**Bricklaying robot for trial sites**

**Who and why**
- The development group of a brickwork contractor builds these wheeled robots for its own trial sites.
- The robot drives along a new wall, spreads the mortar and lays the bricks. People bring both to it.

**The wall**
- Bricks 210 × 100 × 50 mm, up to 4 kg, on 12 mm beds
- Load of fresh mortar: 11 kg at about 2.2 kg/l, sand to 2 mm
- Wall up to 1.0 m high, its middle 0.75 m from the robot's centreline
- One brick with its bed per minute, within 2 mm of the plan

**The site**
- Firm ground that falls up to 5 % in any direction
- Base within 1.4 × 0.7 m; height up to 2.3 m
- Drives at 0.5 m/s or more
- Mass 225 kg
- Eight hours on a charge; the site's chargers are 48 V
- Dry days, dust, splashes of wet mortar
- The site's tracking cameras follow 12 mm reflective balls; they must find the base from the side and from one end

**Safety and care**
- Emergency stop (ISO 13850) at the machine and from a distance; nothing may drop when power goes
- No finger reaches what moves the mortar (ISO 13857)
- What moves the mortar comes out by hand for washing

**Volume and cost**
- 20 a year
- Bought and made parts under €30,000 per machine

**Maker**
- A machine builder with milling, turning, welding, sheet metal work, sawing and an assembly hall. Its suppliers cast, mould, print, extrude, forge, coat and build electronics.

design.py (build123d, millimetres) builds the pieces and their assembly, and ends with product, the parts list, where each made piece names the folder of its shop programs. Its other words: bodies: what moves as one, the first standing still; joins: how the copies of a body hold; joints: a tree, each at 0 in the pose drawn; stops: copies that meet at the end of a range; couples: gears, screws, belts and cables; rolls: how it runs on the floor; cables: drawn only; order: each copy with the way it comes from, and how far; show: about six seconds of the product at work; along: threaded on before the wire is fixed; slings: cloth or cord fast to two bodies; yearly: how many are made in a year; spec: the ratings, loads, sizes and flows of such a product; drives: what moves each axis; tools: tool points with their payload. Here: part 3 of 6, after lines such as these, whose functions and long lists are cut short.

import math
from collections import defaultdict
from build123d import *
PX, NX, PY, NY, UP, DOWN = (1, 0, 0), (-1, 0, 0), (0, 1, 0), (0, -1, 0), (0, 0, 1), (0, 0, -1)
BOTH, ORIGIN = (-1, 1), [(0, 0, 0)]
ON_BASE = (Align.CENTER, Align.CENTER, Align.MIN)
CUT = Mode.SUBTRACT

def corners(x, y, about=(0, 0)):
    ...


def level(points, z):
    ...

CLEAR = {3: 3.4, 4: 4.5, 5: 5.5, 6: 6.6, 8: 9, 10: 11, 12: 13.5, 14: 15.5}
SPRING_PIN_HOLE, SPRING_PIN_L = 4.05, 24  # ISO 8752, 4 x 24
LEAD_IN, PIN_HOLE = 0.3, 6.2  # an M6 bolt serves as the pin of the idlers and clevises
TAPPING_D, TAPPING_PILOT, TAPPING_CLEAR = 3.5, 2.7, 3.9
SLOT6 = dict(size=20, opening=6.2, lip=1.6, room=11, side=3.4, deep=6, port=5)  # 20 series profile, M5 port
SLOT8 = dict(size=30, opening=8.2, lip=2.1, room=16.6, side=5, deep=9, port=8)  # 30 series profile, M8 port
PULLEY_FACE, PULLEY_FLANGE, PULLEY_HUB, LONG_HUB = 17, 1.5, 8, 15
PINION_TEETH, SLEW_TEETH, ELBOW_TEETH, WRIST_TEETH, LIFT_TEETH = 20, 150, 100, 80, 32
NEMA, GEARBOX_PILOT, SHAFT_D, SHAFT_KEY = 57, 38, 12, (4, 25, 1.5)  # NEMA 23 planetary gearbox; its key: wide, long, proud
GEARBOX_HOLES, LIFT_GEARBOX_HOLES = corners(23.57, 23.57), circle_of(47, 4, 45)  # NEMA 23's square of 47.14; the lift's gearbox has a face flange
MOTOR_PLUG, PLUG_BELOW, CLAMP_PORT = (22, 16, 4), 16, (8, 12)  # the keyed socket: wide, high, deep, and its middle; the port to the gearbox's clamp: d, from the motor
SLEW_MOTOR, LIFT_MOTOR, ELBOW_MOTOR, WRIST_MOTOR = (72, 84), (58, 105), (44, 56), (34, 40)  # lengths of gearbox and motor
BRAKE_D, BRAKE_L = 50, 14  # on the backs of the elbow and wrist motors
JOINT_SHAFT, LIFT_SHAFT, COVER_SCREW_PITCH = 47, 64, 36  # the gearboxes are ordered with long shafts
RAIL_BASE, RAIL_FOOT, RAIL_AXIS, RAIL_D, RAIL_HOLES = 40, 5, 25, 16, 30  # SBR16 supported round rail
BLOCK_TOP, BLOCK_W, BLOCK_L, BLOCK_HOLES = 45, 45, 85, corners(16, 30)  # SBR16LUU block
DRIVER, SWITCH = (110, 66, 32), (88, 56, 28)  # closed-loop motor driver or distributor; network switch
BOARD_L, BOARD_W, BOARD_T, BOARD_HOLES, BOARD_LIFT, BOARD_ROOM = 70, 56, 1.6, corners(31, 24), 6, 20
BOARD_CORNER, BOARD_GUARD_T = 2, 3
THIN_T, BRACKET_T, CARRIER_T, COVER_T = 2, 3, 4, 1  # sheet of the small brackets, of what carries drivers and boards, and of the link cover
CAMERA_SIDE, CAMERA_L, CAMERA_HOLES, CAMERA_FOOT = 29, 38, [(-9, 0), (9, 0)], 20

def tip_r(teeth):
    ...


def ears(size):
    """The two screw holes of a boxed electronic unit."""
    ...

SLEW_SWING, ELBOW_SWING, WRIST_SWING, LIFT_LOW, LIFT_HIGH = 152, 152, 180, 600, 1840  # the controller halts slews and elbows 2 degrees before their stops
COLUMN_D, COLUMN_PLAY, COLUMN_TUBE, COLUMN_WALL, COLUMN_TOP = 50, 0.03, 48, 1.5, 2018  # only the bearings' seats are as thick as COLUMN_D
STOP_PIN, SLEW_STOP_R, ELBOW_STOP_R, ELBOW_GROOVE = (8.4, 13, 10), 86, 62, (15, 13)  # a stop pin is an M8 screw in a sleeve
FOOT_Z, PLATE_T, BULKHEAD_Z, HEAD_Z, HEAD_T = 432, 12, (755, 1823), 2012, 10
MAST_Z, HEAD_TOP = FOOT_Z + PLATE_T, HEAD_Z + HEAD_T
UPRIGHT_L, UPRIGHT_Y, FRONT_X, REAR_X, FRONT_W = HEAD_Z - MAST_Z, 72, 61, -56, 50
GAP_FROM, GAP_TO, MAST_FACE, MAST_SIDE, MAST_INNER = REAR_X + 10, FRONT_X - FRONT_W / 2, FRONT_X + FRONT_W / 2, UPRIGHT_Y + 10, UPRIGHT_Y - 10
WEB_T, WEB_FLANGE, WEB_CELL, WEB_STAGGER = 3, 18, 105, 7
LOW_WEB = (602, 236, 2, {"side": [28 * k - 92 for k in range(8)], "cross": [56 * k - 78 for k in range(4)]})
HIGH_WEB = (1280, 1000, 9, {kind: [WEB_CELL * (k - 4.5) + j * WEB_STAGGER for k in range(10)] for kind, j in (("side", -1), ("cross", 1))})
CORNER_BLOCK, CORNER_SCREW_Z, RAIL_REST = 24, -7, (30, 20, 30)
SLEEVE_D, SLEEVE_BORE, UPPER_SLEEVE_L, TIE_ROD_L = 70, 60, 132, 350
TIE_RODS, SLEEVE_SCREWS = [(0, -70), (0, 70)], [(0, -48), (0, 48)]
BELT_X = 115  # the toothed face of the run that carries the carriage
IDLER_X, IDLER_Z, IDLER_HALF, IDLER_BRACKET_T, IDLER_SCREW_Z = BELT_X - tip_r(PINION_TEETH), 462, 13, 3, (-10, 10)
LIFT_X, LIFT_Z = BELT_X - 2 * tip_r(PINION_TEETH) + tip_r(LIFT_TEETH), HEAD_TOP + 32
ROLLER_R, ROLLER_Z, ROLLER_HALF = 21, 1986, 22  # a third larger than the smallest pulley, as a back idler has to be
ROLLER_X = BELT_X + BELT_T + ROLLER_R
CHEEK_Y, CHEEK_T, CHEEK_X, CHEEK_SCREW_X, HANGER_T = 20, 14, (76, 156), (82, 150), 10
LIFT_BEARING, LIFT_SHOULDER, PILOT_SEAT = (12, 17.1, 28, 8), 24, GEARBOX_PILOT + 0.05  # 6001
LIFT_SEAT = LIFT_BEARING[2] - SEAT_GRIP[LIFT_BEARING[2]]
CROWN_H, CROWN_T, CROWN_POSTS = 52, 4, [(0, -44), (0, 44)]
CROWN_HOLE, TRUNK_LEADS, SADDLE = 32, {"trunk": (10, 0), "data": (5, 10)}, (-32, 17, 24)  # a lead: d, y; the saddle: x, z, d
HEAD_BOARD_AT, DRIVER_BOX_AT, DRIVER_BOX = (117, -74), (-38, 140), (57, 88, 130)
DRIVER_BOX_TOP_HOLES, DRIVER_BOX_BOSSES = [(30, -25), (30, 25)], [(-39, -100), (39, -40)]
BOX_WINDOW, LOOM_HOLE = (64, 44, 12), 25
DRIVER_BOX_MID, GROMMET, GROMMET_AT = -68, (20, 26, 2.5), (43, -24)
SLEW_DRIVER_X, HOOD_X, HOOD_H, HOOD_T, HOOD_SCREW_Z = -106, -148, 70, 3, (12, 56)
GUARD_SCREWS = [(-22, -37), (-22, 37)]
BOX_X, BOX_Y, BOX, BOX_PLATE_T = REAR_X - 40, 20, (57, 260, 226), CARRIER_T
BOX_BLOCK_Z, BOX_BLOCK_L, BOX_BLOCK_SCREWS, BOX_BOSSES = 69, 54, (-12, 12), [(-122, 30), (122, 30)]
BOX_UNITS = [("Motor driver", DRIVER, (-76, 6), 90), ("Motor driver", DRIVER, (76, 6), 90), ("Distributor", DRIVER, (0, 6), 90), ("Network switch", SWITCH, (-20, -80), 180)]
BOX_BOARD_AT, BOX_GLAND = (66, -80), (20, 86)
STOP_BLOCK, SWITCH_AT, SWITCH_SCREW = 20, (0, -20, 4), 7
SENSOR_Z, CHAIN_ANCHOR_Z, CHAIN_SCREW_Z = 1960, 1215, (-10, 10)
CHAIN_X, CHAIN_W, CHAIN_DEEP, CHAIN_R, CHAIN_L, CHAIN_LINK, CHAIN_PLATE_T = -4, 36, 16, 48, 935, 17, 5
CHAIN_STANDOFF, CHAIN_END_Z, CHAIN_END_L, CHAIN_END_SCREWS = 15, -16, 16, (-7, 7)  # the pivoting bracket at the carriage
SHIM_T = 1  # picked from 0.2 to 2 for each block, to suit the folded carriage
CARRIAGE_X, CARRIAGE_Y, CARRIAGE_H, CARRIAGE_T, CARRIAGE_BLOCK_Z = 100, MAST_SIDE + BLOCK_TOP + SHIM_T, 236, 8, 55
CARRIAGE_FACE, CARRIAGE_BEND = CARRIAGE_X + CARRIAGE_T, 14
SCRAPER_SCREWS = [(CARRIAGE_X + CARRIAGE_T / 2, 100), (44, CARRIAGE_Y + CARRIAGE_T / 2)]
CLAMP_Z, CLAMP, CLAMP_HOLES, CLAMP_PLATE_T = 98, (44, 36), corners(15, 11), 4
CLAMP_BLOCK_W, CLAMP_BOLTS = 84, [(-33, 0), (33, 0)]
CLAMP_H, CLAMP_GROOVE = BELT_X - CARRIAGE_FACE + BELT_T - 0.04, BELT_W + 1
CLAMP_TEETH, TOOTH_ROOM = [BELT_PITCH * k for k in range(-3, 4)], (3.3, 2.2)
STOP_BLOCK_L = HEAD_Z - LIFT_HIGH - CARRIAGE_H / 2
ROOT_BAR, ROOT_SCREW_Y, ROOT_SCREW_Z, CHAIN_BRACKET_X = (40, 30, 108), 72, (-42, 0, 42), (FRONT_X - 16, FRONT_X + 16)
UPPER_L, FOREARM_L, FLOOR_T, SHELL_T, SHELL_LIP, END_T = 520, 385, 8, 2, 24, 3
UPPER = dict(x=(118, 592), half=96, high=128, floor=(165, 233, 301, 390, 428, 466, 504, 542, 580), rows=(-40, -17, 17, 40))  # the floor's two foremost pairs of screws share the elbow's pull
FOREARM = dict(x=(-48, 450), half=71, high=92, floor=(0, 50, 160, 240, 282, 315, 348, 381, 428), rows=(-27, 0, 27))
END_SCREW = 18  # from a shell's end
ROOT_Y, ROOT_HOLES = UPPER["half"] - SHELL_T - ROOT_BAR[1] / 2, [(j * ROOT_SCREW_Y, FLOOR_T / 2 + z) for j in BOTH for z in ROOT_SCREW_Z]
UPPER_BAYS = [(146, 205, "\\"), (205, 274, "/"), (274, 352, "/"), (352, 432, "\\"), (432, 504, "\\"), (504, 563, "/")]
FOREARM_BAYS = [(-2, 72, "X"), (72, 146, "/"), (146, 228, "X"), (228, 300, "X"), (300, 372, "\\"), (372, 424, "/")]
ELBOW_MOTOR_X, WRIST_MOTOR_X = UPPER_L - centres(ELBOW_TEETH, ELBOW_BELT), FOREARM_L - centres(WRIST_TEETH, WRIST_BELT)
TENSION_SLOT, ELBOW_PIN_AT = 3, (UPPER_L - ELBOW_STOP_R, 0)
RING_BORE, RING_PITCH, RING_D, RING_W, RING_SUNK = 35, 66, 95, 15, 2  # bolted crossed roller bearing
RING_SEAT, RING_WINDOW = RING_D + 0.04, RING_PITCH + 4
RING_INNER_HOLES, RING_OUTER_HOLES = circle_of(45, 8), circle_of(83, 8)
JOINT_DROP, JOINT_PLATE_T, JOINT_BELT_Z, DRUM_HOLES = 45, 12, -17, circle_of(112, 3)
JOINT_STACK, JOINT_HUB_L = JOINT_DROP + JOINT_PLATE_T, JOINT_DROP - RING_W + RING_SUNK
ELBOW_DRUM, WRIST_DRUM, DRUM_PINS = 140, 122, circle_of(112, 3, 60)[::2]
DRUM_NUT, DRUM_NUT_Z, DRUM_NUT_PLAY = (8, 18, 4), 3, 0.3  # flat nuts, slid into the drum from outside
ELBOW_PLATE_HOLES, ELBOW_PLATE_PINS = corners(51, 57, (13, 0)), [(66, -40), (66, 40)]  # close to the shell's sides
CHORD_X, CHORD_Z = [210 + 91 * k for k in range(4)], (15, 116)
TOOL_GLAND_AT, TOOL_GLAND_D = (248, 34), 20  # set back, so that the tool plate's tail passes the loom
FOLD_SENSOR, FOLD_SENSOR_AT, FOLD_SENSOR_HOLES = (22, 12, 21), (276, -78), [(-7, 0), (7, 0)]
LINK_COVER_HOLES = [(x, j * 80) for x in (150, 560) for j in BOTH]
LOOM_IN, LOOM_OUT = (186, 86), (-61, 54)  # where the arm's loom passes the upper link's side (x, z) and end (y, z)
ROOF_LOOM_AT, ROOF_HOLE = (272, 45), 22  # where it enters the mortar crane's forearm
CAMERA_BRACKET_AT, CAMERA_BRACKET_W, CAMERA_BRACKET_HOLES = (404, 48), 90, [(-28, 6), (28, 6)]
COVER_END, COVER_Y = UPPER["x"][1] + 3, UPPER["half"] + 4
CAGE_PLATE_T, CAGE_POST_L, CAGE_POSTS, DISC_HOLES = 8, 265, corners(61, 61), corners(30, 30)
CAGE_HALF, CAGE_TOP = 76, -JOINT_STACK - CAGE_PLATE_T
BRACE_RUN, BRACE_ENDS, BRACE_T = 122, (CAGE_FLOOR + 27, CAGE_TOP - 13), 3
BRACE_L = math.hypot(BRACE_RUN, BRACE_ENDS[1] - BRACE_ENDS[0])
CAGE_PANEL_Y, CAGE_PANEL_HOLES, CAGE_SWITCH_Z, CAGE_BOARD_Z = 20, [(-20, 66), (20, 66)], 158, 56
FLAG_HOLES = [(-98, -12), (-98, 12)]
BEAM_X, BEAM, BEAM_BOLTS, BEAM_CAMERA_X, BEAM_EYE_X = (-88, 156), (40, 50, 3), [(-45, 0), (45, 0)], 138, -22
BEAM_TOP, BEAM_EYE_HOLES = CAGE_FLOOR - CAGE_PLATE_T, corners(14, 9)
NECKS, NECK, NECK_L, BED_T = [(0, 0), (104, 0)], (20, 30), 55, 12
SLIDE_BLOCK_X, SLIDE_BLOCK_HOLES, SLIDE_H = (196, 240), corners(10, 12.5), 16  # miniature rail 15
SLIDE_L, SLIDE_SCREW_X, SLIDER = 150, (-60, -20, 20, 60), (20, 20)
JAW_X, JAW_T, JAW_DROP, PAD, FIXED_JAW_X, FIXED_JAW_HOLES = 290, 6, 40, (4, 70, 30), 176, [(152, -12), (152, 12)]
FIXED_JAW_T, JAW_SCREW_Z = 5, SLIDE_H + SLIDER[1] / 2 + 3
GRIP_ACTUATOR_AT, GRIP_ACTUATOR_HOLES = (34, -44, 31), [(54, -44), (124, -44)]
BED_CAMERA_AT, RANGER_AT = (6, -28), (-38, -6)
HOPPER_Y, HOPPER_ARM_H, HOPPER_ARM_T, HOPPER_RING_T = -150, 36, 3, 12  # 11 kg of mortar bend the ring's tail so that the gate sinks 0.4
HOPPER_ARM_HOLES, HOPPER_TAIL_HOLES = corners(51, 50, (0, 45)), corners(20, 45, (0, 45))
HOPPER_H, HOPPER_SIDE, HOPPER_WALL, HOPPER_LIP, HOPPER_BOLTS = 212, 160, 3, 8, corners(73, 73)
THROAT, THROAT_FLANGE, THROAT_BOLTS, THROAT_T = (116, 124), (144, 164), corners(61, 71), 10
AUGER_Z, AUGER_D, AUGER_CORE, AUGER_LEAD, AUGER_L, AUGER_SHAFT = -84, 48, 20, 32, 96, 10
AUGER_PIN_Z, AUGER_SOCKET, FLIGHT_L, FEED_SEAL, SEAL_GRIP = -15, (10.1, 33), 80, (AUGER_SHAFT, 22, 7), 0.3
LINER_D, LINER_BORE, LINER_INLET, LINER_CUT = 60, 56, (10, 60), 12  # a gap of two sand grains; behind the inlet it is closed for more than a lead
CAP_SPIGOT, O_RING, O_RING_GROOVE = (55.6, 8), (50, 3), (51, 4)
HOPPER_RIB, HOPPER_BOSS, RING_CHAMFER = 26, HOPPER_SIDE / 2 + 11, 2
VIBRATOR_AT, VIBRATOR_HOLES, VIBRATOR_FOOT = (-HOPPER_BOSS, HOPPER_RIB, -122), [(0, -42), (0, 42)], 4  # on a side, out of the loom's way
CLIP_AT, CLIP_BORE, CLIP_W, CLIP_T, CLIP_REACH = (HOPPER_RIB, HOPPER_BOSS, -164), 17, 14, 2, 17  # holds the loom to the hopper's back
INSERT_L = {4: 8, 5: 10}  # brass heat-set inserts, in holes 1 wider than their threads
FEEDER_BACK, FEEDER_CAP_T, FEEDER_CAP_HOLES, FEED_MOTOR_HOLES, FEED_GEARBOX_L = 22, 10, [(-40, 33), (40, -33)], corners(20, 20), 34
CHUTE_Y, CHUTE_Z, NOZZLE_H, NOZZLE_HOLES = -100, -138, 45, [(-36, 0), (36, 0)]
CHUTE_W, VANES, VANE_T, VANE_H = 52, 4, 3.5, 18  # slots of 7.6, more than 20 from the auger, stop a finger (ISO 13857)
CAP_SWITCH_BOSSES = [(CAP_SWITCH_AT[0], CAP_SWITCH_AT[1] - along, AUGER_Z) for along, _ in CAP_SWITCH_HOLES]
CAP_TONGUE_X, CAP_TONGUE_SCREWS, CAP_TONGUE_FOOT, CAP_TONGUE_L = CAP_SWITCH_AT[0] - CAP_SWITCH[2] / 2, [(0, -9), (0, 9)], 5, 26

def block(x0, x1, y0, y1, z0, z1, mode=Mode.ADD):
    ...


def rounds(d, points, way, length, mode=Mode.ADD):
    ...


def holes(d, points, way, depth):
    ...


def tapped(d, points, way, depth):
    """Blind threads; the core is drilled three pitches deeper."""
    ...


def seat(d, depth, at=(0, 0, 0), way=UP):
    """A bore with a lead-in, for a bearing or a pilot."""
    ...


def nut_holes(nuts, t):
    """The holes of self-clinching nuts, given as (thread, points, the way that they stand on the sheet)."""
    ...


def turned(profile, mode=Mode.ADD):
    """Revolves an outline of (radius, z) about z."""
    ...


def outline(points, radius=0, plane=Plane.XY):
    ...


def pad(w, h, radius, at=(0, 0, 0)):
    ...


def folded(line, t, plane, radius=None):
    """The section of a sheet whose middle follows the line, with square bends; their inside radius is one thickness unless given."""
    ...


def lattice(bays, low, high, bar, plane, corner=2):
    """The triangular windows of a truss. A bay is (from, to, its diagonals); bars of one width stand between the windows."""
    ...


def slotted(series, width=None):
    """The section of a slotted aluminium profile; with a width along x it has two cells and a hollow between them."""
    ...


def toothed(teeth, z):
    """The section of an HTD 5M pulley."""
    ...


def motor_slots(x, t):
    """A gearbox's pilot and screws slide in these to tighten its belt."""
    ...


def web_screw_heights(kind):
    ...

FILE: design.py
def make_upright(width):
    """The webs' screws sit on the floors of its slots, or in the hollow of the wide one, under the rail at +y."""
    reach = (width - SLOT6["size"]) / 2
    with BuildPart() as upright:
        extrude(slotted(SLOT6, width), UPRIGHT_L)
        for z, way in ((0, UP), (UPRIGHT_L, DOWN)):
            holes(SLOT6["port"], [(x, 0, z) for x in {-reach, reach}], way, 18)
        holes(CLEAR[3], [(-width / 2, 0, z - MAST_Z) for z in web_screw_heights("side")], PX, width)
        across = [(0, 10, z - MAST_Z) for z in web_screw_heights("cross")]
        holes(CLEAR[3], across, NY, 20)
        if reach:
            holes(6.5, across, NY, 10)
        holes(CLEAR[5], [(-width / 2, 0, z + rise - MAST_Z) for z in BULKHEAD_Z for rise in (PLATE_T / 2, CORNER_SCREW_Z)], PX, width)
    return upright.part


def make_rear_upright():
    return make_upright(SLOT6["size"])


def make_front_upright():
    return make_upright(FRONT_W)


def make_web(width, web, kind):
    """A lattice channel between two uprights; its back lies on y = 0."""
    _, long, cells, rows = web
    x, t = width / 2 - WEB_T / 2, WEB_T
    bays = [((k - cells / 2) * WEB_CELL + 4, (k + 1 - cells / 2) * WEB_CELL - 4, "X") for k in range(cells)]
    with BuildPart() as channel:
        extrude(folded([(-x, WEB_FLANGE), (-x, t / 2), (x, t / 2), (x, WEB_FLANGE)], t, Plane.XY), long / 2, both=True)
        extrude(lattice(bays, 9 - width / 2, width / 2 - 9, 7, Plane.ZX), 2 * t, both=True, mode=CUT)
        holes(3, [(-width / 2, 10, z) for z in rows[kind]], PX, width)
    return channel.part


def make_low_side_web():
    return make_web(GAP_TO - GAP_FROM, LOW_WEB, "side")


def make_high_side_web():
    return make_web(GAP_TO - GAP_FROM, HIGH_WEB, "side")


def make_low_cross_web():
    return make_web(2 * MAST_INNER, LOW_WEB, "cross")


def make_high_cross_web():
    return make_web(2 * MAST_INNER, HIGH_WEB, "cross")


def make_stop_block():
    """Butts against the head plate; its screw only holds it there."""
    with BuildPart() as stop:
        Box(STOP_BLOCK, STOP_BLOCK, STOP_BLOCK_L)
        holes(CLEAR[5], [(-STOP_BLOCK / 2, 0, 0)], PX, STOP_BLOCK)
    return stop.part


def make_lower_sleeve():
    """Shields the column, and holds the middle bearing up in its seat; the tie rods pass through its lugs."""
    long = BULKHEAD_Z[0] - MAST_Z
    with BuildPart() as sleeve:
        for z in (0, long - 8):
            extrude(pad(14, 2 * TIE_RODS[1][1] + 14, 6, (0, 0, z)), 8)
        rounds(SLEEVE_D, [(0, 0, 0)], UP, long)
        holes(SLEEVE_BORE + 1, [(0, 0, 0)], UP, long)
        holes(CLEAR[6], level(TIE_RODS, 0), UP, long)
    return sleeve.part


def make_upper_sleeve():
    r, bore = SLEEVE_D / 2, SLEEVE_BORE / 2 + 0.5
    with BuildPart() as sleeve:
        extrude(pad(22, 110, 8), -8)
        turned([(0, 0), (r, 0), (r, -60), (r - 7, -UPPER_SLEEVE_L), (0, -UPPER_SLEEVE_L)])
        turned([(0, 0), (bore, 0), (bore, -60), (COLUMN_D / 2 + 0.8, -UPPER_SLEEVE_L), (0, -UPPER_SLEEVE_L)], CUT)
        holes(CLEAR[6], level(SLEEVE_SCREWS, 0), DOWN, 8)
    return sleeve.part


def make_idler_bracket():
    """Its foot lies on the front upright, at x = 0, and slides there to tighten the belt. Its top edge is the carriage's lower stop."""
    t, y = IDLER_BRACKET_T, IDLER_HALF + IDLER_BRACKET_T / 2
    with BuildPart() as bracket:
        extrude(folded([(t / 2, MAST_SIDE), (t / 2, y), (IDLER_X - MAST_FACE + 12, y)], t, Plane.XY), 20, both=True)
        holes(CLEAR[5], [(0, UPRIGHT_Y, z) for z in IDLER_SCREW_Z], PX, t)
        holes(PIN_HOLE, [(IDLER_X - MAST_FACE, IDLER_HALF, 0)], PY, t)
    return bracket.part


def cheek():
    """The blank of the two blocks beside the lift pulley, with the shaft along z and the head plate at -y."""
    (x0, x1), foot = (x - LIFT_X for x in CHEEK_X), HEAD_TOP - LIFT_Z
    extrude(outline([(x0, foot), (x1, foot), (x1, 12), (x1 - 12, 27), (x0 + 8, 27), (x0, 12)]), CHEEK_T, dir=UP)
    tapped(5, [(x - LIFT_X, foot, CHEEK_T / 2) for x in CHEEK_SCREW_X], PY, 12)


def make_motor_block():
    with BuildPart() as plate:
        cheek()
        seat(PILOT_SEAT, CHEEK_T, (0, 0, CHEEK_T), DOWN)
        holes(CLEAR[5], level(LIFT_GEARBOX_HOLES, 0), UP, CHEEK_T)
    return plate.part


def make_bearing_block():
    with BuildPart() as plate:
        cheek()
        holes(LIFT_SHOULDER, [(0, 0, 0)], UP, CHEEK_T)
        seat(LIFT_SEAT, LIFT_BEARING[3])
    return plate.part


def make_hanger():
    """Carries the back roller, whose axle lies along z."""
    top, screw = HEAD_Z - ROLLER_Z, CHEEK_SCREW_X[1] - ROLLER_X
    with BuildPart() as hanger:
        extrude(outline([(-10, -10), (screw + 6, -10), (screw + 6, top), (-10, top)], 2), HANGER_T / 2, both=True)
        holes(PIN_HOLE, [(0, 0, -HANGER_T / 2)], UP, HANGER_T)
        holes(CLEAR[5], [(screw, top, 0)], NY, top + 10)
    return hanger.part


def make_motor_cover(long):
    """Slips over a motor; the inside of its lid lies on z = 0."""
    with BuildPart() as cover:
        for side, high in ((NEMA + 5, long), (NEMA + 6.5, 26)):  # the body, and the collar at its mouth
            with BuildSketch(Plane.XY.offset(3 - long)) as section:
                Rectangle(side, side)
                chamfer(section.vertices(), 4)
            extrude(amount=high)
        chamfer(cover.edges().group_by(Axis.Z)[-1], 2)
        extrude(pad(NEMA + 1, NEMA + 1, 5), -long, mode=CUT)
        holes(CLEAR[3], [(i * COVER_SCREW_PITCH / 2, 0, 0) for i in BOTH], UP, 3)
        with Locations((0, -NEMA / 2, -PLUG_BELOW)):
            Box(MOTOR_PLUG[0] + 2, 12, MOTOR_PLUG[1] + 2, mode=CUT)  # for the plug
    return cover.part


def make_lift_motor_cover():
    return make_motor_cover(LIFT_MOTOR[1] + 9)


def make_slew_motor_cover():
    return make_motor_cover(SLEW_MOTOR[1] + 18)


def make_pinion_guard():
    deep = 42
    with BuildPart() as guard:
        extrude(outline([(-36, -44), (0, -44), (0, 44), (-36, 44)], 5), deep, dir=DOWN)
        extrude(pad(62, 60, 6), 3 - deep, mode=CUT)
        holes(TAPPING_PILOT, level(GUARD_SCREWS, 0), DOWN, 16)
    return guard.part


def make_foot_hood():
    side, rear = MAST_SIDE + HOOD_T, REAR_X - 10
    with BuildPart() as hood:
        block(HOOD_X, GAP_FROM, -side, side, 0, HOOD_H)
        fillet(hood.edges().group_by(Axis.X)[0].group_by(Axis.Z)[-1], 5)
        block(HOOD_X + HOOD_T, GAP_FROM, -MAST_SIDE, MAST_SIDE, 0, HOOD_H - HOOD_T, CUT)
        block(rear - 0.5, GAP_FROM, -MAST_SIDE, MAST_SIDE, 0, HOOD_H, CUT)
        block(rear - 24, rear, -14, 14, HOOD_H - HOOD_T, HOOD_H, CUT)  # cable in
        block(HOOD_X, HOOD_X + HOOD_T, -70, -50, 0, 24, CUT)  # cable out
        holes(CLEAR[5], [(REAR_X, -side, z) for z in HOOD_SCREW_Z], PY, 2 * side)
    return hood.part


def make_driver_bracket():
    """Hangs under the head plate, at z = 0, and is the back of the lift driver's box."""
    (deep, wide, high), t = DRIVER_BOX, CARRIER_T
    with BuildPart() as bracket:
        extrude(folded([(deep - 12, -t / 2), (t / 2, -t / 2), (t / 2, -high)], t, Plane.XZ), wide / 2, both=True)
        holes(4, level(DRIVER_BOX_TOP_HOLES, 0), DOWN, t)
        holes(4, [(0, 0, DRIVER_BOX_MID + z) for z, _ in ears(DRIVER)], PX, t)
        holes(TAPPING_CLEAR, [(0, y, z) for y, z in DRIVER_BOX_BOSSES], PX, t)
    return bracket.part


def make_driver_cover():
    (deep, wide, high), t = DRIVER_BOX, CARRIER_T
    with BuildPart() as cover:
        block(t, deep, -wide / 2, wide / 2, -high, -4.5)
        chamfer(cover.edges().filter_by(Axis.Z).group_by(Axis.X)[-1], 1.5)
        block(t, deep - 2.5, 2.5 - wide / 2, wide / 2 - 2.5, 2.5 - high, 0, CUT)
        block(t, 2 * t + 0.5, -wide, wide, -2 * t - 0.5, 0, CUT)  # clears the bracket's bend
        rounds(9, [(t, y, z) for y, z in DRIVER_BOX_BOSSES], PX, deep - t - 2)
        holes(TAPPING_PILOT, [(t, y, z) for y, z in DRIVER_BOX_BOSSES], PX, 16)
        extrude(pad(*GROMMET[:2], 3, (*GROMMET_AT, -high)), GROMMET[2], mode=CUT)
    return cover.part


def make_crown():
    """Roofs the column. The cables hang from the grommet in its floor, clear of the tube, and are tied over the saddle."""
    x, z, d = SADDLE
    with BuildPart() as crown:
        rounds(106, [(0, 0, 0), (0, 0, CROWN_H - CROWN_T)], UP, CROWN_T)
        rounds(15, level(CROWN_POSTS + [(44, 0)], 0), UP, CROWN_H)
        rounds(d, [(x, -16, z)], PY, 32)
        block(x - d / 2, x + d / 2, -16, 16, 0, z)
        holes(d - 8, [(x, -16, z)], PY, 32)
        holes(CROWN_HOLE, [(0, 0, 0)], UP, CROWN_T)
        holes(CLEAR[4], level(CROWN_POSTS, 0), UP, CROWN_H)
    return crown.part


def make_controller_board():
    with BuildPart() as board:
        extrude(pad(BOARD_L, BOARD_W, BOARD_CORNER), BOARD_T)
        holes(3.2, level(BOARD_HOLES, 0), UP, BOARD_T)
    return board.part


def make_board_guard():
    with BuildPart() as guard:
        extrude(pad(BOARD_L + 4, BOARD_W + 4, 3), BOARD_GUARD_T)
        holes(CLEAR[3], level(BOARD_HOLES, 0), UP, BOARD_GUARD_T)
    return guard.part


def make_box_block():
    with BuildPart() as piece:
        extrude(slotted(SLOT6, FRONT_W), BOX_BLOCK_L / 2, both=True)
        holes(CLEAR[5], [(RAIL_HOLES / 2, -10, z) for z in BOX_BLOCK_SCREWS], PY, 20)
    return piece.part


def make_box_plate():
    """Lies flat: x across the mast, y up; the drivers stand on its top."""
    with BuildPart() as plate:
        extrude(pad(BOX[1], BOX[2], 3), BOX_PLATE_T)
        holes(CLEAR[5], level(corners(MAST_SIDE + 10, BOX_BLOCK_Z, (BOX_Y, 0)), 0), UP, BOX_PLATE_T)
        holes(TAPPING_CLEAR, [(k * x, k * y, 0) for k in BOTH for x, y in BOX_BOSSES], UP, BOX_PLATE_T)
        holes(4, [Vector(at) + Vector(ear).rotate(Axis.Z, turn) for _, size, at, turn in BOX_UNITS for ear in ears(size)], UP, BOX_PLATE_T)
        holes(3, [(BOX_BOARD_AT[0] + x, BOX_BOARD_AT[1] + y, 0) for x, y in BOARD_HOLES], UP, BOX_PLATE_T)
        extrude(pad(*BOX_WINDOW, (*BOX_GLAND, 0)), BOX_PLATE_T, mode=CUT)
    return plate.part


def make_box_cover():
    """One of two like halves, which meet at y = 0."""
    deep, wide, high = BOX
    with BuildPart() as cover:
        block(-wide / 2, wide / 2, 0, high / 2, 0, deep)
        chamfer(cover.edges().filter_by(Axis.Y).group_by(Axis.Z)[-1], 2)
        block(3 - wide / 2, wide / 2 - 3, 0, high / 2 - 3, 0, deep - 3, CUT)
        rounds(11, level(BOX_BOSSES, 0), UP, deep - 2)
        holes(TAPPING_PILOT, level(BOX_BOSSES, 0), UP, 16)
        for k in range(-3, 4):  # vents
            block(24 * k - 2, 24 * k + 2, 70, 100, deep - 3, deep, CUT)
    return cover.part


def make_switch_holder():
    """Lies on the front upright with x up; its screw is at the origin."""
    _, y, z = SWITCH_AT
    with BuildPart() as holder:
        extrude(pad(32, 42, 3, (0, -11, 0)), 12)
        rounds(9, [(SWITCH_SCREW, y, 0)], DOWN, 9)
        holes(CLEAR[5], ORIGIN, UP, 12)
        holes(11, [(0, 0, 5)], UP, 7)
        block(-12.3, 16, y - 7.8, y + 7.8, z, 12, CUT)
        holes(TAPPING_PILOT, [(SWITCH_SCREW, y, z)], DOWN, z + 9)
    return holder.part


def make_chain_plate(points):
    """Joins an end of the energy chain, at the origin, to the screws at the points."""
    xs = [x for x, _ in points]
    with BuildPart() as plate:
        extrude(outline([(min(*xs, -8) - 10, -20), (max(*xs, 8) + 10, -20), (max(*xs, 8) + 10, 20), (min(*xs, -8) - 10, 20)], 4), CHAIN_PLATE_T, dir=UP)
        holes(CLEAR[5], level(points, 0), UP, CHAIN_PLATE_T)
        holes(4, [(0, y, 0) for y in CHAIN_SCREW_Z], UP, CHAIN_PLATE_T)
    return plate.part


def make_chain_anchor():
    return make_chain_plate([(REAR_X - CHAIN_X, y) for y in CHAIN_SCREW_Z])

def make_chain_bracket():
    with BuildPart() as plate:
        reach = CHAIN_BRACKET_X[1] - CHAIN_X + 9
        low = CHAIN_END_L / 2 - CHAIN_END_Z  # y points down
        extrude(outline([(-18, -11), (reach, -11), (reach, 11), (32, 11), (20, low), (-18, low)], 3), CHAIN_PLATE_T, dir=UP)
        holes(CLEAR[5], [(x - CHAIN_X, 0, 0) for x in CHAIN_BRACKET_X], UP, CHAIN_PLATE_T)
        holes(4, [(x, -CHAIN_END_Z, 0) for x in CHAIN_END_SCREWS], UP, CHAIN_PLATE_T)
    return plate.part


# ================================================================ arm
def carriage_block_holes():
    return [(FRONT_X + x, k * CARRIAGE_BLOCK_Z + z) for k in BOTH for x, z in BLOCK_HOLES]


def make_carriage():
    t, x, y = CARRIAGE_T, CARRIAGE_X + CARRIAGE_T / 2, CARRIAGE_Y + CARRIAGE_T / 2
    with BuildPart() as carriage:
        extrude(folded([(34, -y), (x, -y), (x, y), (34, y)], t, Plane.XY, CARRIAGE_BEND), CARRIAGE_H / 2, both=True)
        fillet(carriage.edges().filter_by(Axis.Y).group_by(Axis.X)[0], 6)
        with BuildSketch(Plane.XZ):
            with Locations(*[(FRONT_X, k * CARRIAGE_BLOCK_Z) for k in BOTH]):
                RectangleRounded(14, 62, 4)
            with Locations((FRONT_X, 0)):
                RectangleRounded(13, 22, 2)
            with Locations(*[(FRONT_X, k * (CARRIAGE_H / 2 - 13)) for k in BOTH]):
                RectangleRounded(13, 8, 2)
        extrude(amount=y + t, both=True, mode=CUT)
        with BuildSketch(Plane.YZ.offset(CARRIAGE_X)):
            with Locations(*corners(66, 84)):
                RectangleRounded(38, 26, 8)
            with Locations(*corners(97, 80)):
                SlotOverall(20, CARRIAGE_T, rotation=90)
            RectangleRounded(70, 84, 10)
        extrude(amount=t, mode=CUT)
        holes(CLEAR[5], [(u, -y - t, z) for u, z in carriage_block_holes()], PY, 2 * (y + t))
        holes(5, [(u, CARRIAGE_Y, 0) for u in CHAIN_BRACKET_X], PY, t)
        holes(6, [(CARRIAGE_X, u, z) for u, z in ROOT_HOLES + corners(CLAMP_BOLTS[1][0], CLAMP_Z)], PX, t)
        for k in BOTH:
            tapped(4, [(u, j * v, k * CARRIAGE_H / 2) for j in BOTH for u, v in SCRAPER_SCREWS], (0, 0, -k), 8)
        holes(4, [(CARRIAGE_X, u, k * CLAMP_Z + z) for k in BOTH for u, z in CLAMP_HOLES], PX, t)
    return carriage.part


def make_block_shim():
    with BuildPart() as shim:
        extrude(pad(BLOCK_W - 1, BLOCK_L - 9, 2), SHIM_T)
        holes(CLEAR[5], level(BLOCK_HOLES, 0), UP, SHIM_T)
    return shim.part


def make_rail_scraper():
    """Lies on the carriage's edge and keeps mortar out of a block."""
    y, side = MAST_SIDE + RAIL_FOOT + 4, CARRIAGE_Y + CARRIAGE_T
    with BuildPart() as scraper:
        with BuildSketch():
            add(outline([(36, y), (CARRIAGE_FACE + 1, y), (CARRIAGE_FACE + 1, side - 12), (CARRIAGE_FACE - 12, side + 1), (36, side + 1)], 3))
            with Locations((FRONT_X, MAST_SIDE)):
                SlotCenterToCenter(2 * RAIL_AXIS, RAIL_D + 1, rotation=90, mode=CUT)
        extrude(amount=THIN_T / 2, both=True)
        holes(CLEAR[4], level(SCRAPER_SCREWS, -THIN_T / 2), UP, THIN_T)
    return scraper.part


def make_clamp_block():
    """The belt lies in its groove, along y, with seven teeth in the notches."""
    (wide, deep), floor = TOOTH_ROOM, BELT_X - CARRIAGE_FACE
    with BuildPart() as clamp:
        Box(CLAMP_BLOCK_W, CLAMP[1], CLAMP_H, align=ON_BASE)
        block(-CLAMP_GROOVE / 2, CLAMP_GROOVE / 2, -CLAMP[1], CLAMP[1], floor, CLAMP_H, CUT)
        with BuildSketch(Plane.XY.offset(floor - deep)):
            with Locations(*[(0, y) for y in CLAMP_TEETH]):
                SlotCenterToCenter(CLAMP_GROOVE, wide)
        extrude(amount=CLAMP_H, mode=CUT)
        holes(CLEAR[4], level(CLAMP_HOLES, 0), UP, CLAMP_H)
        holes(CLEAR[6], level(CLAMP_BOLTS, 0), UP, CLAMP_H)
    return clamp.part


def make_clamp_plate():
    with BuildPart() as plate:
        extrude(pad(*CLAMP, 2), CLAMP_PLATE_T)
        holes(CLEAR[4], level(CLAMP_HOLES, 0), UP, CLAMP_PLATE_T)
    return plate.part


def link_middle(link):
    """The height of the middle of a link's shell above the underside of its floor."""
    return (FLOOR_T + link["high"]) / 2


def floor_screws(link):
    return [(x, j * (link["half"] - 14)) for x in link["floor"] for j in BOTH]


def shell_nuts(link):
    roof = LINK_COVER_HOLES if link is UPPER else [(CAMERA_BRACKET_AT[0] + x, CAMERA_BRACKET_AT[1] + y) for x, y in CAMERA_BRACKET_HOLES]
    return [(6, level(floor_screws(link), FLOOR_T + SHELL_T), UP), (4, level(roof, link["high"] - SHELL_T), DOWN)]


def shell(link, bays, top_bays):
    """Roof, lattice sides and two lips for the floor, folded from one sheet. The screws of its ends bear in close holes."""
    (x0, x1), half, high, t = link["x"], link["half"], link["high"], SHELL_T
    side = [(half - SHELL_LIP, FLOOR_T + t / 2), (half - t / 2, FLOOR_T + t / 2), (half - t / 2, high - t / 2)]
    extrude(folded(side + [(-y, z) for y, z in side[::-1]], t, Plane.YZ.offset(x0)), x1 - x0, dir=PX)
    extrude(lattice(bays, FLOOR_T + 8, high - 8 - high // 20, high // 15, Plane.XZ), half + 1, both=True, mode=CUT)
    extrude(lattice(top_bays, 20 - half, half - 20, 10, Plane.XY.offset(high), 3), 2 * t, both=True, mode=CUT)
    holes(PIN_HOLE, [(x, -half, link_middle(link) + z) for x in (x0 + END_SCREW, x1 - END_SCREW) for z in link["rows"]], PY, 2 * half)
    nut_holes(shell_nuts(link), t)


def make_upper_shell():
    with BuildPart() as link:
        shell(UPPER, UPPER_BAYS, [(x, x + 130, "X") for x in (160, 290, 420)])
        for d, z in zip((CLEAR[3], CLEAR[4]), CHORD_Z):  # for cable ties
            holes(d, [(x, -UPPER["half"], z) for x in CHORD_X], PY, 2 * UPPER["half"])
    return link.part


def make_forearm_shell():
    top = FOREARM["high"]
    with BuildPart() as link:
        shell(FOREARM, FOREARM_BAYS, [(78, 168, "X"), (168, 258, "X"), (332, 424, "X")])
        holes(BRAKE_D + 2 * TENSION_SLOT, [(WRIST_MOTOR_X, 0, top)], DOWN, SHELL_T)
        holes(ROOF_HOLE, [(*ROOF_LOOM_AT, top)], DOWN, SHELL_T)
        holes(62, [(0, 0, top)], DOWN, SHELL_T)
        holes(9.5, level(DRUM_HOLES, top), DOWN, SHELL_T)
        holes(CLEAR[5], level(ELBOW_PLATE_HOLES, top), DOWN, SHELL_T)
        holes(9.5, level(ELBOW_PLATE_HOLES, FLOOR_T), UP, SHELL_T)  # these screws and their driver pass the lips
        holes(SPRING_PIN_HOLE, level(ELBOW_PLATE_PINS, top), DOWN, SHELL_T)
    return link.part


def end_nuts(link):
    return [(6, [(-END_SCREW, j * (link["half"] - SHELL_T - END_T), z) for z in link["rows"]], (0, -j, 0)) for j in BOTH]


def make_link_end(link):
    """A channel that fits between a shell's sides; its outer face lies on x = 0."""
    y, inside, flange = link["half"] - SHELL_T - END_T / 2, (link["high"] - FLOOR_T) / 2, END_SCREW + 11
    with BuildPart() as end:
        extrude(folded([(-flange, -y), (-END_T / 2, -y), (-END_T / 2, y), (-flange, y)], END_T, Plane.XY), inside - 2 * SHELL_T - 0.5, both=True)
        extrude(lattice([(17 - link["half"], link["half"] - 17, "X")], 13 - inside, inside - 13, 10, Plane.YZ, 3), END_T, both=True, mode=CUT)
        holes(CLEAR[3], [(0, u, v) for u, v in corners(link["half"] - 19, inside - 14) + [(0, k * (inside - 11)) for k in BOTH]], NX, END_T)  # for cable ties
        nut_holes(end_nuts(link), END_T)
    return end.part


def make_upper_end():
    return make_link_end(UPPER)


def make_forearm_end():
    return make_link_end(FOREARM)


def make_root_bar():
    """Stands on the carriage, at x = 0, inside the shell's side, at +y."""
    long, wide, high = ROOT_BAR
    with BuildPart() as bar:
        block(0, long, -wide / 2, wide / 2, -high / 2, high / 2)
        holes(CLEAR[6], [(0, ROOT_SCREW_Y - ROOT_Y, z) for z in ROOT_SCREW_Z], PX, long)
        tapped(6, [(UPPER["x"][0] + END_SCREW - CARRIAGE_FACE, wide / 2, z) for z in UPPER["rows"]], NY, 12)
    return bar.part


def make_link_floor(link, start, joint, motor, bays, taps):
    """Carries the next joint's bearing, in a shallow seat underneath, its motor, and a stop pin and a sensor or a gland."""
    half = link["half"]
    with BuildPart() as floor:
        extrude(pad(link["x"][1] - start, 2 * half - 4, 4, ((link["x"][1] + start) / 2, 0, 0)), FLOOR_T)
        extrude(lattice(bays, 24 - half, half - 24, 14, Plane.XY, 5), FLOOR_T, dir=UP, mode=CUT)
        motor_slots(motor, FLOOR_T)
        holes(RING_WINDOW, [(joint, 0, 0)], UP, FLOOR_T)
        seat(RING_SEAT, RING_SUNK, (joint, 0, 0))
        holes(4, [(joint + x, y, 0) for x, y in RING_OUTER_HOLES], UP, FLOOR_T)
        holes(CLEAR[6], level(floor_screws(link), 0), UP, FLOOR_T)
        for thread, points in taps.items():
            holes(thread, level(points, 0), UP, FLOOR_T)
    return floor.part


def make_upper_floor():
    sensor = [(FOLD_SENSOR_AT[0] + x, FOLD_SENSOR_AT[1] + y) for x, y in FOLD_SENSOR_HOLES]
    return make_link_floor(UPPER, UPPER["x"][0] + 9, UPPER_L, ELBOW_MOTOR_X, [(136, 252, "/"), (252, 368, "\\")], {8: [ELBOW_PIN_AT], 3: sensor})


def make_forearm_floor():
    return make_link_floor(FOREARM, FOREARM["x"][0], FOREARM_L, WRIST_MOTOR_X, [(-36, 64, "/"), (64, 164, "\\"), (164, 232, "/")], {TOOL_GLAND_D: [TOOL_GLAND_AT]})


def make_link_cover():
    """Smooth skin on the mortar crane's upper link; the underside of its roof lies on z = 0."""
    (x0, x1), y, t, drop = UPPER["x"], COVER_Y, COVER_T, 2 - UPPER["high"]
    with BuildPart() as cover:
        extrude(folded([(-y, drop), (-y, t / 2), (y, t / 2), (y, drop)], t, Plane.YZ.offset(x0 + 9)), x1 - x0 - 10, dir=PX)
        extrude(folded([(x1 - 10, t / 2), (COVER_END, t / 2), (COVER_END, drop)], t, Plane.XZ), y - 2, both=True)
        holes(LOOM_HOLE, [(COVER_END - t, LOOM_OUT[0], LOOM_OUT[1] - UPPER["high"])], PX, 2 * t)
        holes(LOOM_HOLE, [(LOOM_IN[0], 0, LOOM_IN[1] - UPPER["high"])], PY, y + 1)
        holes(CLEAR[4], level(LINK_COVER_HOLES, 0), UP, t)
    return cover.part


def make_joint_hub():
    """Its pilots enter the bearing's inner ring above and the joint plate below."""
    pilot = RING_BORE / 2 - 0.015
    with BuildPart() as hub:
        turned([(13, -5), (pilot - 0.5, -5), (pilot, -4.5), (pilot, 0), (29, 0), (29, JOINT_HUB_L), (pilot, JOINT_HUB_L), (pilot, JOINT_HUB_L + 4.5), (pilot - 0.5, JOINT_HUB_L + 5), (13, JOINT_HUB_L + 5)])
        holes(CLEAR[4], level(RING_INNER_HOLES, 0), UP, JOINT_HUB_L)
    return hub.part


def drum_nut_places():
    """Their x points outward."""
    return [Location((x, y, DRUM_NUT_Z), math.degrees(math.atan2(y, x))) for x, y in DRUM_HOLES]


def make_joint_pulley(teeth, drum, swing=None):
    """Stands on the joint plate, round the bearing. With a swing it has a groove, whose ends stop at the floor's pin."""
    r, low, high = tip_r(teeth), JOINT_DROP + JOINT_BELT_Z - PULLEY_FACE / 2, JOINT_DROP + JOINT_BELT_Z + PULLEY_FACE / 2
    with BuildPart() as pulley:
        rounds(drum, [(0, 0, 0)], UP, low)
        extrude(toothed(teeth, low), PULLEY_FACE)
        rounds(2 * r + 7, [(0, 0, high)], UP, 2.5)
        holes(RING_D + 6, [(0, 0, 0)], UP, JOINT_DROP)
        if swing:
            wide, deep = ELBOW_GROOVE
            half = swing - math.degrees((wide - STOP_PIN[1]) / 2 / ELBOW_STOP_R)
            with BuildSketch(Plane.XY.offset(high + 2.5)):
                with BuildLine(mode=Mode.PRIVATE):
                    middle = CenterArc((0, 0), ELBOW_STOP_R, 180 - half, 2 * half)
                SlotArc(middle, wide)
            extrude(amount=deep, dir=DOWN, mode=CUT)
        holes(CLEAR[4], level(DRUM_HOLES, 0), UP, 11)
        with Locations(*drum_nut_places()), Locations((-(DRUM_NUT[0] + DRUM_NUT_PLAY) / 2, 0)):
            Box(drum / 4, DRUM_NUT[1] + DRUM_NUT_PLAY, DRUM_NUT[2] + DRUM_NUT_PLAY, align=(Align.MIN, Align.CENTER, Align.MIN), mode=CUT)
        holes(SPRING_PIN_HOLE, level(DRUM_PINS, 0), UP, 14)
    return pulley.part


def make_elbow_pulley():
    return make_joint_pulley(ELBOW_TEETH, ELBOW_DRUM, ELBOW_SWING)


def make_wrist_pulley():
    return make_joint_pulley(WRIST_TEETH, WRIST_DRUM)


def joint_face(turn=0):
    """The holes for the hub, and for the pulley's screws and pins."""
    clocked = lambda points: [Vector(p).rotate(Axis.Z, turn) for p in points]
    holes(CLEAR[4], clocked(DRUM_HOLES), UP, JOINT_PLATE_T)
    holes(SPRING_PIN_HOLE, clocked(DRUM_PINS), UP, JOINT_PLATE_T)
    holes(RING_BORE + 0.2, [(0, 0, 0)], UP, JOINT_PLATE_T)
    holes(CLEAR[4], level(RING_INNER_HOLES, 0), UP, JOINT_PLATE_T)


def make_elbow_plate():
    with BuildPart() as plate:
        extrude(pad(122, 2 * FOREARM["half"] - 8, 6, (FOREARM["x"][0] + 61, 0, 0)), JOINT_PLATE_T)
        joint_face()
        holes(5, level(ELBOW_PLATE_HOLES, 0), UP, JOINT_PLATE_T)
        holes(SPRING_PIN_HOLE, level(ELBOW_PLATE_PINS, 0), UP, JOINT_PLATE_T)
    return plate.part


def make_camera_bracket():
    t = THIN_T
    with BuildPart() as bracket:
        extrude(folded([(16, t / 2), (-12, t / 2), (-12, 36)], t, Plane.YZ), CAMERA_BRACKET_W / 2, both=True)
        fillet(bracket.edges().filter_by(Axis.Y).group_by(Axis.Z)[-1], 7)
        holes(CLEAR[4], level(CAMERA_BRACKET_HOLES, 0), UP, t)
        holes(CLEAR[4], [(x, -12 - t / 2, 21) for x, _ in CAMERA_HOLES], PY, t)
    return bracket.part


# ================================================================ gripper
def make_tool_disc():
    with BuildPart() as disc:
        rounds(WRIST_DRUM + 2, [(0, 0, 0)], UP, JOINT_PLATE_T)
        joint_face()
        holes(5, level(DISC_HOLES, 0), UP, JOINT_PLATE_T)
    return disc.part


def make_cage_plate():
    with BuildPart() as plate:
        with BuildSketch():
            RectangleRounded(2 * CAGE_HALF + 4, 2 * CAGE_HALF + 4, 5)
            Circle(92)
            RectangleRounded(234, 46, 10)
        extrude(amount=CAGE_PLATE_T)
        holes(58, [(0, 0, 0)], UP, CAGE_PLATE_T)
        holes(9.5, level(DRUM_HOLES, 0), UP, CAGE_PLATE_T)
        holes(CLEAR[8], level(CAGE_POSTS, 0), UP, CAGE_PLATE_T)
        holes(CLEAR[5], level(DISC_HOLES, 0), UP, CAGE_PLATE_T)
        holes(5, level(BEAM_BOLTS, 0), UP, CAGE_PLATE_T)
        holes(4, level(CAGE_PANEL_HOLES + FLAG_HOLES, 0), UP, CAGE_PLATE_T)
        holes(12.5, level(NECKS[1:], 0), UP, CAGE_PLATE_T)
    return plate.part


def make_cage_post():
    with BuildPart() as post:
        extrude(slotted(SLOT8), CAGE_POST_L)
        for z, way in ((0, UP), (CAGE_POST_L, DOWN)):
            holes(SLOT8["port"], [(0, 0, z)], way, 20)
    return post.part


def make_brace():
    with BuildPart() as brace:
        with BuildSketch():
            SlotCenterToCenter(BRACE_L, 20)
        extrude(amount=BRACE_T)
        holes(CLEAR[6], [(i * BRACE_L / 2, 0, 0) for i in BOTH], UP, BRACE_T)
    return brace.part


def make_cage_panel():
    t, y = CARRIER_T, CAGE_PANEL_Y + CARRIER_T / 2
    with BuildPart() as panel:
        extrude(folded([(CAGE_HALF, t / 2), (y, t / 2), (y, 220)], t, Plane.YZ), 42, both=True)
        holes(CLEAR[4], level(CAGE_PANEL_HOLES, 0), UP, t)
        holes(4, [(0, CAGE_PANEL_Y, CAGE_SWITCH_Z + z) for z, _ in ears(SWITCH)], PY, t)
        holes(3, [(x, CAGE_PANEL_Y, CAGE_BOARD_Z + z) for x, z in BOARD_HOLES], PY, t)
    return panel.part


def make_cable_guard():
    """Hangs from the cage's tail, at z = 0, and keeps the cable loop off the wall."""
    with BuildPart() as guard:
        extrude(folded([(-89, -BRACKET_T / 2), (-114, -BRACKET_T / 2), (-114, -96)], BRACKET_T, Plane.XZ), 34, both=True)
        holes(CLEAR[4], level(FLAG_HOLES, 0), DOWN, BRACKET_T)
    return guard.part


def make_grip_beam():
    """Each screw clamps one wall, and is reached through a hole in the other."""
    (x0, x1), (wide, high, wall) = BEAM_X, BEAM
    with BuildPart() as beam:
        block(x0, x1, -wide / 2, wide / 2, -high, 0)
        block(x0, x1, wall - wide / 2, wide / 2 - wall, wall - high, -wall, CUT)
        for above, below, points in ((CLEAR[5], 9.5, BEAM_BOLTS), (11, CLEAR[6], NECKS), (CLEAR[4], 8.5, [(BEAM_CAMERA_X + x, 0) for x, _ in CAMERA_HOLES])):
            holes(above, level(points, 0), DOWN, wall)
            holes(below, level(points, -high), UP, wall)
        holes(15, [(BEAM_EYE_X, -wide / 2, -high / 2)], PY, wide)
        holes(9, [(BEAM_EYE_X + x, -wide / 2, z - high / 2) for x, z in BEAM_EYE_HOLES], PY, wide)
    return beam.part


def make_neck():
    with BuildPart() as neck:
        Box(*NECK, NECK_L, align=ON_BASE)
        for z, way in ((0, UP), (NECK_L, DOWN)):
            tapped(6, [(0, 0, z)], way, 16)
    return neck.part


def make_jaw_bed():
    edge = [(-62, -22), (-14, -22), (-14, -46), (34, -46), (34, -62), (144, -62), (144, -22), (262, -22), (262, 22), (-62, 22)]
    with BuildPart() as bed:
        extrude(outline(edge, 4), BED_T, dir=UP)
        holes(CLEAR[6], level(NECKS, 0), UP, BED_T)
        holes(5, level(FIXED_JAW_HOLES, 0), UP, BED_T)
        holes(CLEAR[5], level(GRIP_ACTUATOR_HOLES, 0), UP, BED_T)
        holes(CLEAR[4], [(x + u, y, 0) for x, y in (BED_CAMERA_AT, RANGER_AT) for u, _ in CAMERA_HOLES], UP, BED_T)
        holes(CLEAR[3], [(x + u, v, 0) for x in SLIDE_BLOCK_X for u, v in SLIDE_BLOCK_HOLES], UP, BED_T)
    return bed.part


def make_fixed_jaw():
    """A length of angle; its corner lies at the origin."""
    with BuildPart() as jaw:
        block(-JAW_DROP, 0, -PAD[1] / 2, PAD[1] / 2, -JAW_DROP, 0)
        block(-JAW_DROP, -FIXED_JAW_T, -PAD[1] / 2, PAD[1] / 2, -JAW_DROP, -FIXED_JAW_T, CUT)
        holes(CLEAR[5], [(x - FIXED_JAW_X, y, 0) for x, y in FIXED_JAW_HOLES], DOWN, FIXED_JAW_T)
    return jaw.part


def make_moving_jaw():
    """z = 0 is the top of the jaw bed."""
    _, y, z = GRIP_ACTUATOR_AT
    low, half = -BED_T - JAW_DROP, PAD[1] / 2
    with BuildPart() as jaw:
        extrude(outline([(-half, low), (half, low), (half, -8), (14, z + 10), (y - 11, z + 10), (y - 11, z - 12), (-half, -8)], 3, Plane.YZ), JAW_T, dir=PX)
        holes(CLEAR[6], [(0, y, z)], PX, JAW_T)
        holes(CLEAR[4], [(0, j * 5, JAW_SCREW_Z) for j in BOTH], PX, JAW_T)
    return jaw.part


def make_slider():
    """Lies on the back of the rail; its end carries the jaw."""
    wide, high = SLIDER
    with BuildPart() as slider:
        Box(SLIDE_L, wide, high, align=ON_BASE)
        tapped(3, [(x, 0, 0) for x in SLIDE_SCREW_X], UP, 8)
        tapped(4, [(SLIDE_L / 2, j * 5, JAW_SCREW_Z - SLIDE_H) for j in BOTH], NX, 8)
    return slider.part


def make_jaw_pad():
    with BuildPart() as rubber:
        extrude(pad(PAD[2], PAD[1], 2), PAD[0])
    return rubber.part


# ================================================================ mortar tool
def make_tool_plate():
    with BuildPart() as plate:
        with BuildSketch():
            Circle(WRIST_DRUM / 2 + 1)
            with Locations((0, 48)):
                RectangleRounded(WRIST_DRUM + 4, 132, 8)
        extrude(amount=JOINT_PLATE_T)
        joint_face(90)
        holes(5, level(HOPPER_ARM_HOLES, 0), UP, JOINT_PLATE_T)
    return plate.part


def make_hopper_arm():
    t = HOPPER_ARM_T
    half = [(62, -t / 2), (36, -t / 2), (36, t / 2 - HOPPER_ARM_H)]
    with BuildPart() as arm:
        extrude(folded(half + [(-x, z) for x, z in half[::-1]], t, Plane.XZ.offset(18)), 128, dir=PY)
        holes(CLEAR[5], level(HOPPER_ARM_HOLES, 0), DOWN, t)
        holes(CLEAR[6], level(HOPPER_TAIL_HOLES, -HOPPER_ARM_H), UP, t)
    return arm.part


def make_hopper_ring():
    """Its rim is bevelled, since the loom leans on it at the ends of the wrist's swing."""
    bar, pitch, root = 8, 38, HOPPER_Y + HOPPER_SIDE / 2  # its grid keeps a hand from the auger
    with BuildPart() as ring:
        with BuildSketch() as plan:
            with Locations((0, HOPPER_Y)):
                RectangleRounded(HOPPER_SIDE + 12, HOPPER_SIDE + 12, 18)
                RectangleRounded(HOPPER_SIDE - 14, HOPPER_SIDE - 14, 40, mode=CUT)
                with GridLocations(pitch, 0, 3, 1):
                    Rectangle(bar, HOPPER_SIDE)
                with GridLocations(0, pitch, 1, 3):
                    Rectangle(HOPPER_SIDE, bar)
            Polygon((-60, root), (60, root), (34, -15), (34, 104), (-34, 104), (-34, -15), align=None)
            fillet([v for v in plan.face().outer_wire().vertices() if v.Y > root and abs(v.X) < 60], 8)
        extrude(amount=HOPPER_RING_T)
        chamfer(ring.faces().sort_by(Axis.Z)[-1].outer_wire().edges(), RING_CHAMFER)
        holes(CLEAR[6], level(HOPPER_TAIL_HOLES, 0), UP, HOPPER_RING_T)
        holes(CLEAR[5], [(x, HOPPER_Y + y, 0) for x, y in HOPPER_BOLTS], UP, HOPPER_RING_T)
    return ring.part


def make_hopper():
    s, w, low = HOPPER_SIDE, 2 * HOPPER_WALL, THROAT_T - HOPPER_H
    rows = [(s + 12, s + 12, 34, -HOPPER_LIP), (s, s, 45, -40), (s, s, 45, low + 32), (*THROAT, 30, low)]  # wide, long, corner, z
    with BuildPart() as hopper:
        loft([pad(x, y, r, (0, 0, z)) for x, y, r, z in rows], ruled=True)
        extrude(pad(s + 12, s + 12, 18), -HOPPER_LIP)
        extrude(pad(*THROAT_FLANGE, 8, (0, 0, low)), -THROAT_T)
        rib = [(s / 2 - 2, low + 31), (s / 2 + 5, low + 42), (s / 2 + 5, -HOPPER_LIP + 1), (s / 2 - 2, -HOPPER_LIP + 1)]
        extrude([face.rotate(Axis.Z, turn) for y in (-HOPPER_RIB, HOPPER_RIB) for face in outline(rib, 0, Plane.XZ.offset(y)).faces() for turn in (0, 90, 180, 270)], 5, both=True)
        for bosses, way in (([Vector(VIBRATOR_AT) + (0, 0, z) for _, z in VIBRATOR_HOLES], PX), ([CLIP_AT], NY)):
            rounds(18, bosses, way, 13)
            holes(6, bosses, way, INSERT_L[5])
        room = [(s - w, s - w, 42, 0), (s - w, s - w, 42, low + 34), (THROAT[0] - w - 2, THROAT[1] - w - 2, 27, low), (THROAT[0] - w - 2, THROAT[1] - w - 2, 27, -HOPPER_H)]
        loft([pad(x, y, r, (0, 0, z)) for x, y, r, z in room], ruled=True, mode=CUT)
        holes(11, level(HOPPER_BOLTS, -HOPPER_LIP), DOWN, 30)
        holes(CLEAR[5], level(HOPPER_BOLTS, 0), DOWN, HOPPER_LIP)
        holes(CLEAR[5], level(THROAT_BOLTS, low), DOWN, THROAT_T)
    return hopper.part


def cap_flange(plane):
    """The outline of the barrel's cap, with two ears for its wing screws."""
    with BuildSketch(plane, mode=Mode.PRIVATE) as flange:
        RectangleRounded(74, 74, 6)
        with Locations(*FEEDER_CAP_HOLES):
            Circle(9)
    return flange.sketch


BARREL = Plane((0, FEEDER_BACK, AUGER_Z), PX, PY)  # the barrel's mouth, on the feeder


def chute_room():
    """The passage from the barrel to the nozzle. Vanes with sharp upper edges part its mouth."""
    half = [(VANE_T / 2, CHUTE_Z), (VANE_T / 2, CHUTE_Z + VANE_H - 4), (0.5, CHUTE_Z + VANE_H)]
    with BuildPart(mode=Mode.PRIVATE) as room:
        loft([pad(CHUTE_W + 2, 30, 4, (0, -75, -54)), pad(CHUTE_W, 36, 4, (0, CHUTE_Y - 2, CHUTE_Z))], ruled=True)
        vane = extrude(outline(half + [(-x, z) for x, z in half[::-1]], 0, Plane.XZ.offset(-CHUTE_Y)), 30, both=True, mode=Mode.PRIVATE)
        with GridLocations((CHUTE_W + VANE_T) / (VANES + 1), 0, VANES, 1):
            add(vane, mode=CUT)
    return room.part


def make_feeder():
    """Funnel, auger barrel and chute in one; its top lies on z = 0."""
    axis, back, barrel = AUGER_Z, FEEDER_BACK, LINER_D + 0.2
    with BuildPart() as feeder:
        extrude(pad(*THROAT_FLANGE, 8), -THROAT_T)
        loft([pad(*THROAT, 30, (0, 0, -THROAT_T)), pad(66, 66, 10, (0, back - 34, -42)), pad(62, 60, 8, (0, back - 34, axis))], ruled=True)
        rounds(barrel + 8, [(0, back, axis)], NY, 100)
        extrude(cap_flange(BARREL), 14, dir=NY)
        loft([pad(72, 40, 6, (0, -60, -THROAT_T)), pad(60, 46, 6, (0, CHUTE_Y, CHUTE_Z + 6))], ruled=True)
        extrude(pad(86, 60, 8, (0, CHUTE_Y, CHUTE_Z)), 6)
        extrude(outline([(CHUTE_Y - 68, CHUTE_Z), (CHUTE_Y - 22, CHUTE_Z), (CHUTE_Y - 19, CHUTE_Z + 22), (CHUTE_Y - 68, CHUTE_Z + 3)], 0, Plane.YZ), 28, both=True)  # visor
        loft([pad(24, 26, 4, (0, -16, axis - 26)), pad(62, 44, 8, (0, -16, CHUTE_Z))], ruled=True)  # the foot that it is parked on
        extrude(pad(52, 36, 6, (0, -16, CHUTE_Z)), -20)
        rounds(16, CAP_SWITCH_BOSSES, PX, 14)
        loft([pad(THROAT[0] - 8, THROAT[1] - 8, 27), pad(THROAT[0] - 8, THROAT[1] - 8, 27, (0, 0, -THROAT_T + 1)), pad(56, 54, 7, (0, back - 34, -40)), pad(50, 50, 5, (0, back - sum(LINER_INLET) / 2, axis))], ruled=True, mode=CUT)
        seat(barrel, AUGER_L, (0, back, axis), NY)
        holes(LINER_BORE, [(0, back, axis)], NY, AUGER_L + 8)
        add(chute_room(), mode=CUT)
        holes(CLEAR[5], level(THROAT_BOLTS, 0), DOWN, THROAT_T)
        holes(TAPPING_CLEAR, [(x, CHUTE_Y + y, CHUTE_Z) for x, y in NOZZLE_HOLES], UP, 6)
        holes(6, [BARREL.from_local_coords(p) for p in FEEDER_CAP_HOLES], NY, 14)
        holes(6, CAP_SWITCH_BOSSES, PX, INSERT_L[5])
    return feeder.part


def make_nozzle():
    """Spreads a strip 52 wide, two side by side for a bed; the gate at its tail sets the depth of 12."""
    side = [(-66, -12), (-30, 0), (52, 0), (56, -22), (20, -NOZZLE_H + 4), (-66, -NOZZLE_H)]
    with BuildPart() as nozzle:
        extrude(outline(side, 3, Plane.YZ), 31, both=True)
        rounds(12, level(NOZZLE_HOLES, 0), DOWN, 18)
        extrude(outline([(-20, 1), (16, 1), (16, -NOZZLE_H), (-67, -NOZZLE_H - 1), (-67, 12 - NOZZLE_H), (-36, 16 - NOZZLE_H)], 0, Plane.YZ), 26, both=True, mode=CUT)
        for i in BOTH:
            block(i * 28.5, i * 32, -48, -4, -36, -20, CUT)
        holes(TAPPING_PILOT, level(NOZZLE_HOLES, 0), DOWN, 15)
    return nozzle.part


def make_barrel_liner():
    """z = 0 is the barrel's mouth; the inlet opens to -y."""
    with BuildPart() as liner:
        rounds(LINER_D, ORIGIN, DOWN, AUGER_L)
        holes(LINER_BORE, ORIGIN, DOWN, AUGER_L)
        chamfer(liner.edges().group_by(Axis.Z)[-1].sort_by(SortBy.RADIUS)[0], 1)  # leads the O-ring in
        block(-LINER_D, LINER_D, -LINER_D, -LINER_CUT, -LINER_INLET[0], -LINER_INLET[1], CUT)
    return liner.part


def make_feeder_cap():
    """Closes the barrel at z = 0 and carries the gearmotor on blind inserts; its spigot holds both seals."""
    (spigot, long), (floor, wide) = CAP_SPIGOT, O_RING_GROOVE
    with BuildPart() as cap:
        extrude(cap_flange(Plane.XY), FEEDER_CAP_T)
        extrude(pad(40, 30, 6, (CAP_TONGUE_X + 7, 0, 0)), FEEDER_CAP_T)  # carries the safety switch's tongue
        groove = [(spigot / 2, (wide - long) / 2), (floor / 2, (wide - long) / 2), (floor / 2, -(wide + long) / 2), (spigot / 2, -(wide + long) / 2)]
        turned([(0, 0), (spigot / 2, 0), *groove, (spigot / 2, 0.5 - long), (spigot / 2 - 0.5, -long), (0, -long)])
        holes(AUGER_SHAFT + 3, [(0, 0, -long)], UP, long + FEEDER_CAP_T)
        seat(FEED_SEAL[1] - SEAL_GRIP, FEED_SEAL[2], (0, 0, -long))
        holes(5, level(FEED_MOTOR_HOLES, FEEDER_CAP_T), DOWN, INSERT_L[4])
        holes(CLEAR[5], level(FEEDER_CAP_HOLES, 0), UP, FEEDER_CAP_T)
        holes(CLEAR[4], [(CAP_TONGUE_X + x, y, 0) for x, y in CAP_TONGUE_SCREWS], UP, FEEDER_CAP_T)
    return cap.part


def make_auger():
    """The core that the flight is welded to; z = 0 is the barrel's mouth."""
    top, r = -CAP_SPIGOT[1] - 1, AUGER_CORE / 2
    with BuildPart() as auger:
        turned([(0, top), (r - 0.5, top), (r, top - 0.5), (r, -AUGER_L - 1), (r - 2, -AUGER_L - 3), (0, -AUGER_L - 3)])
        holes(AUGER_SOCKET[0], [(0, 0, top)], DOWN, AUGER_SOCKET[1])
        holes(SPRING_PIN_HOLE, [(-r, 0, AUGER_PIN_Z)], PX, AUGER_CORE)
    return auger.part
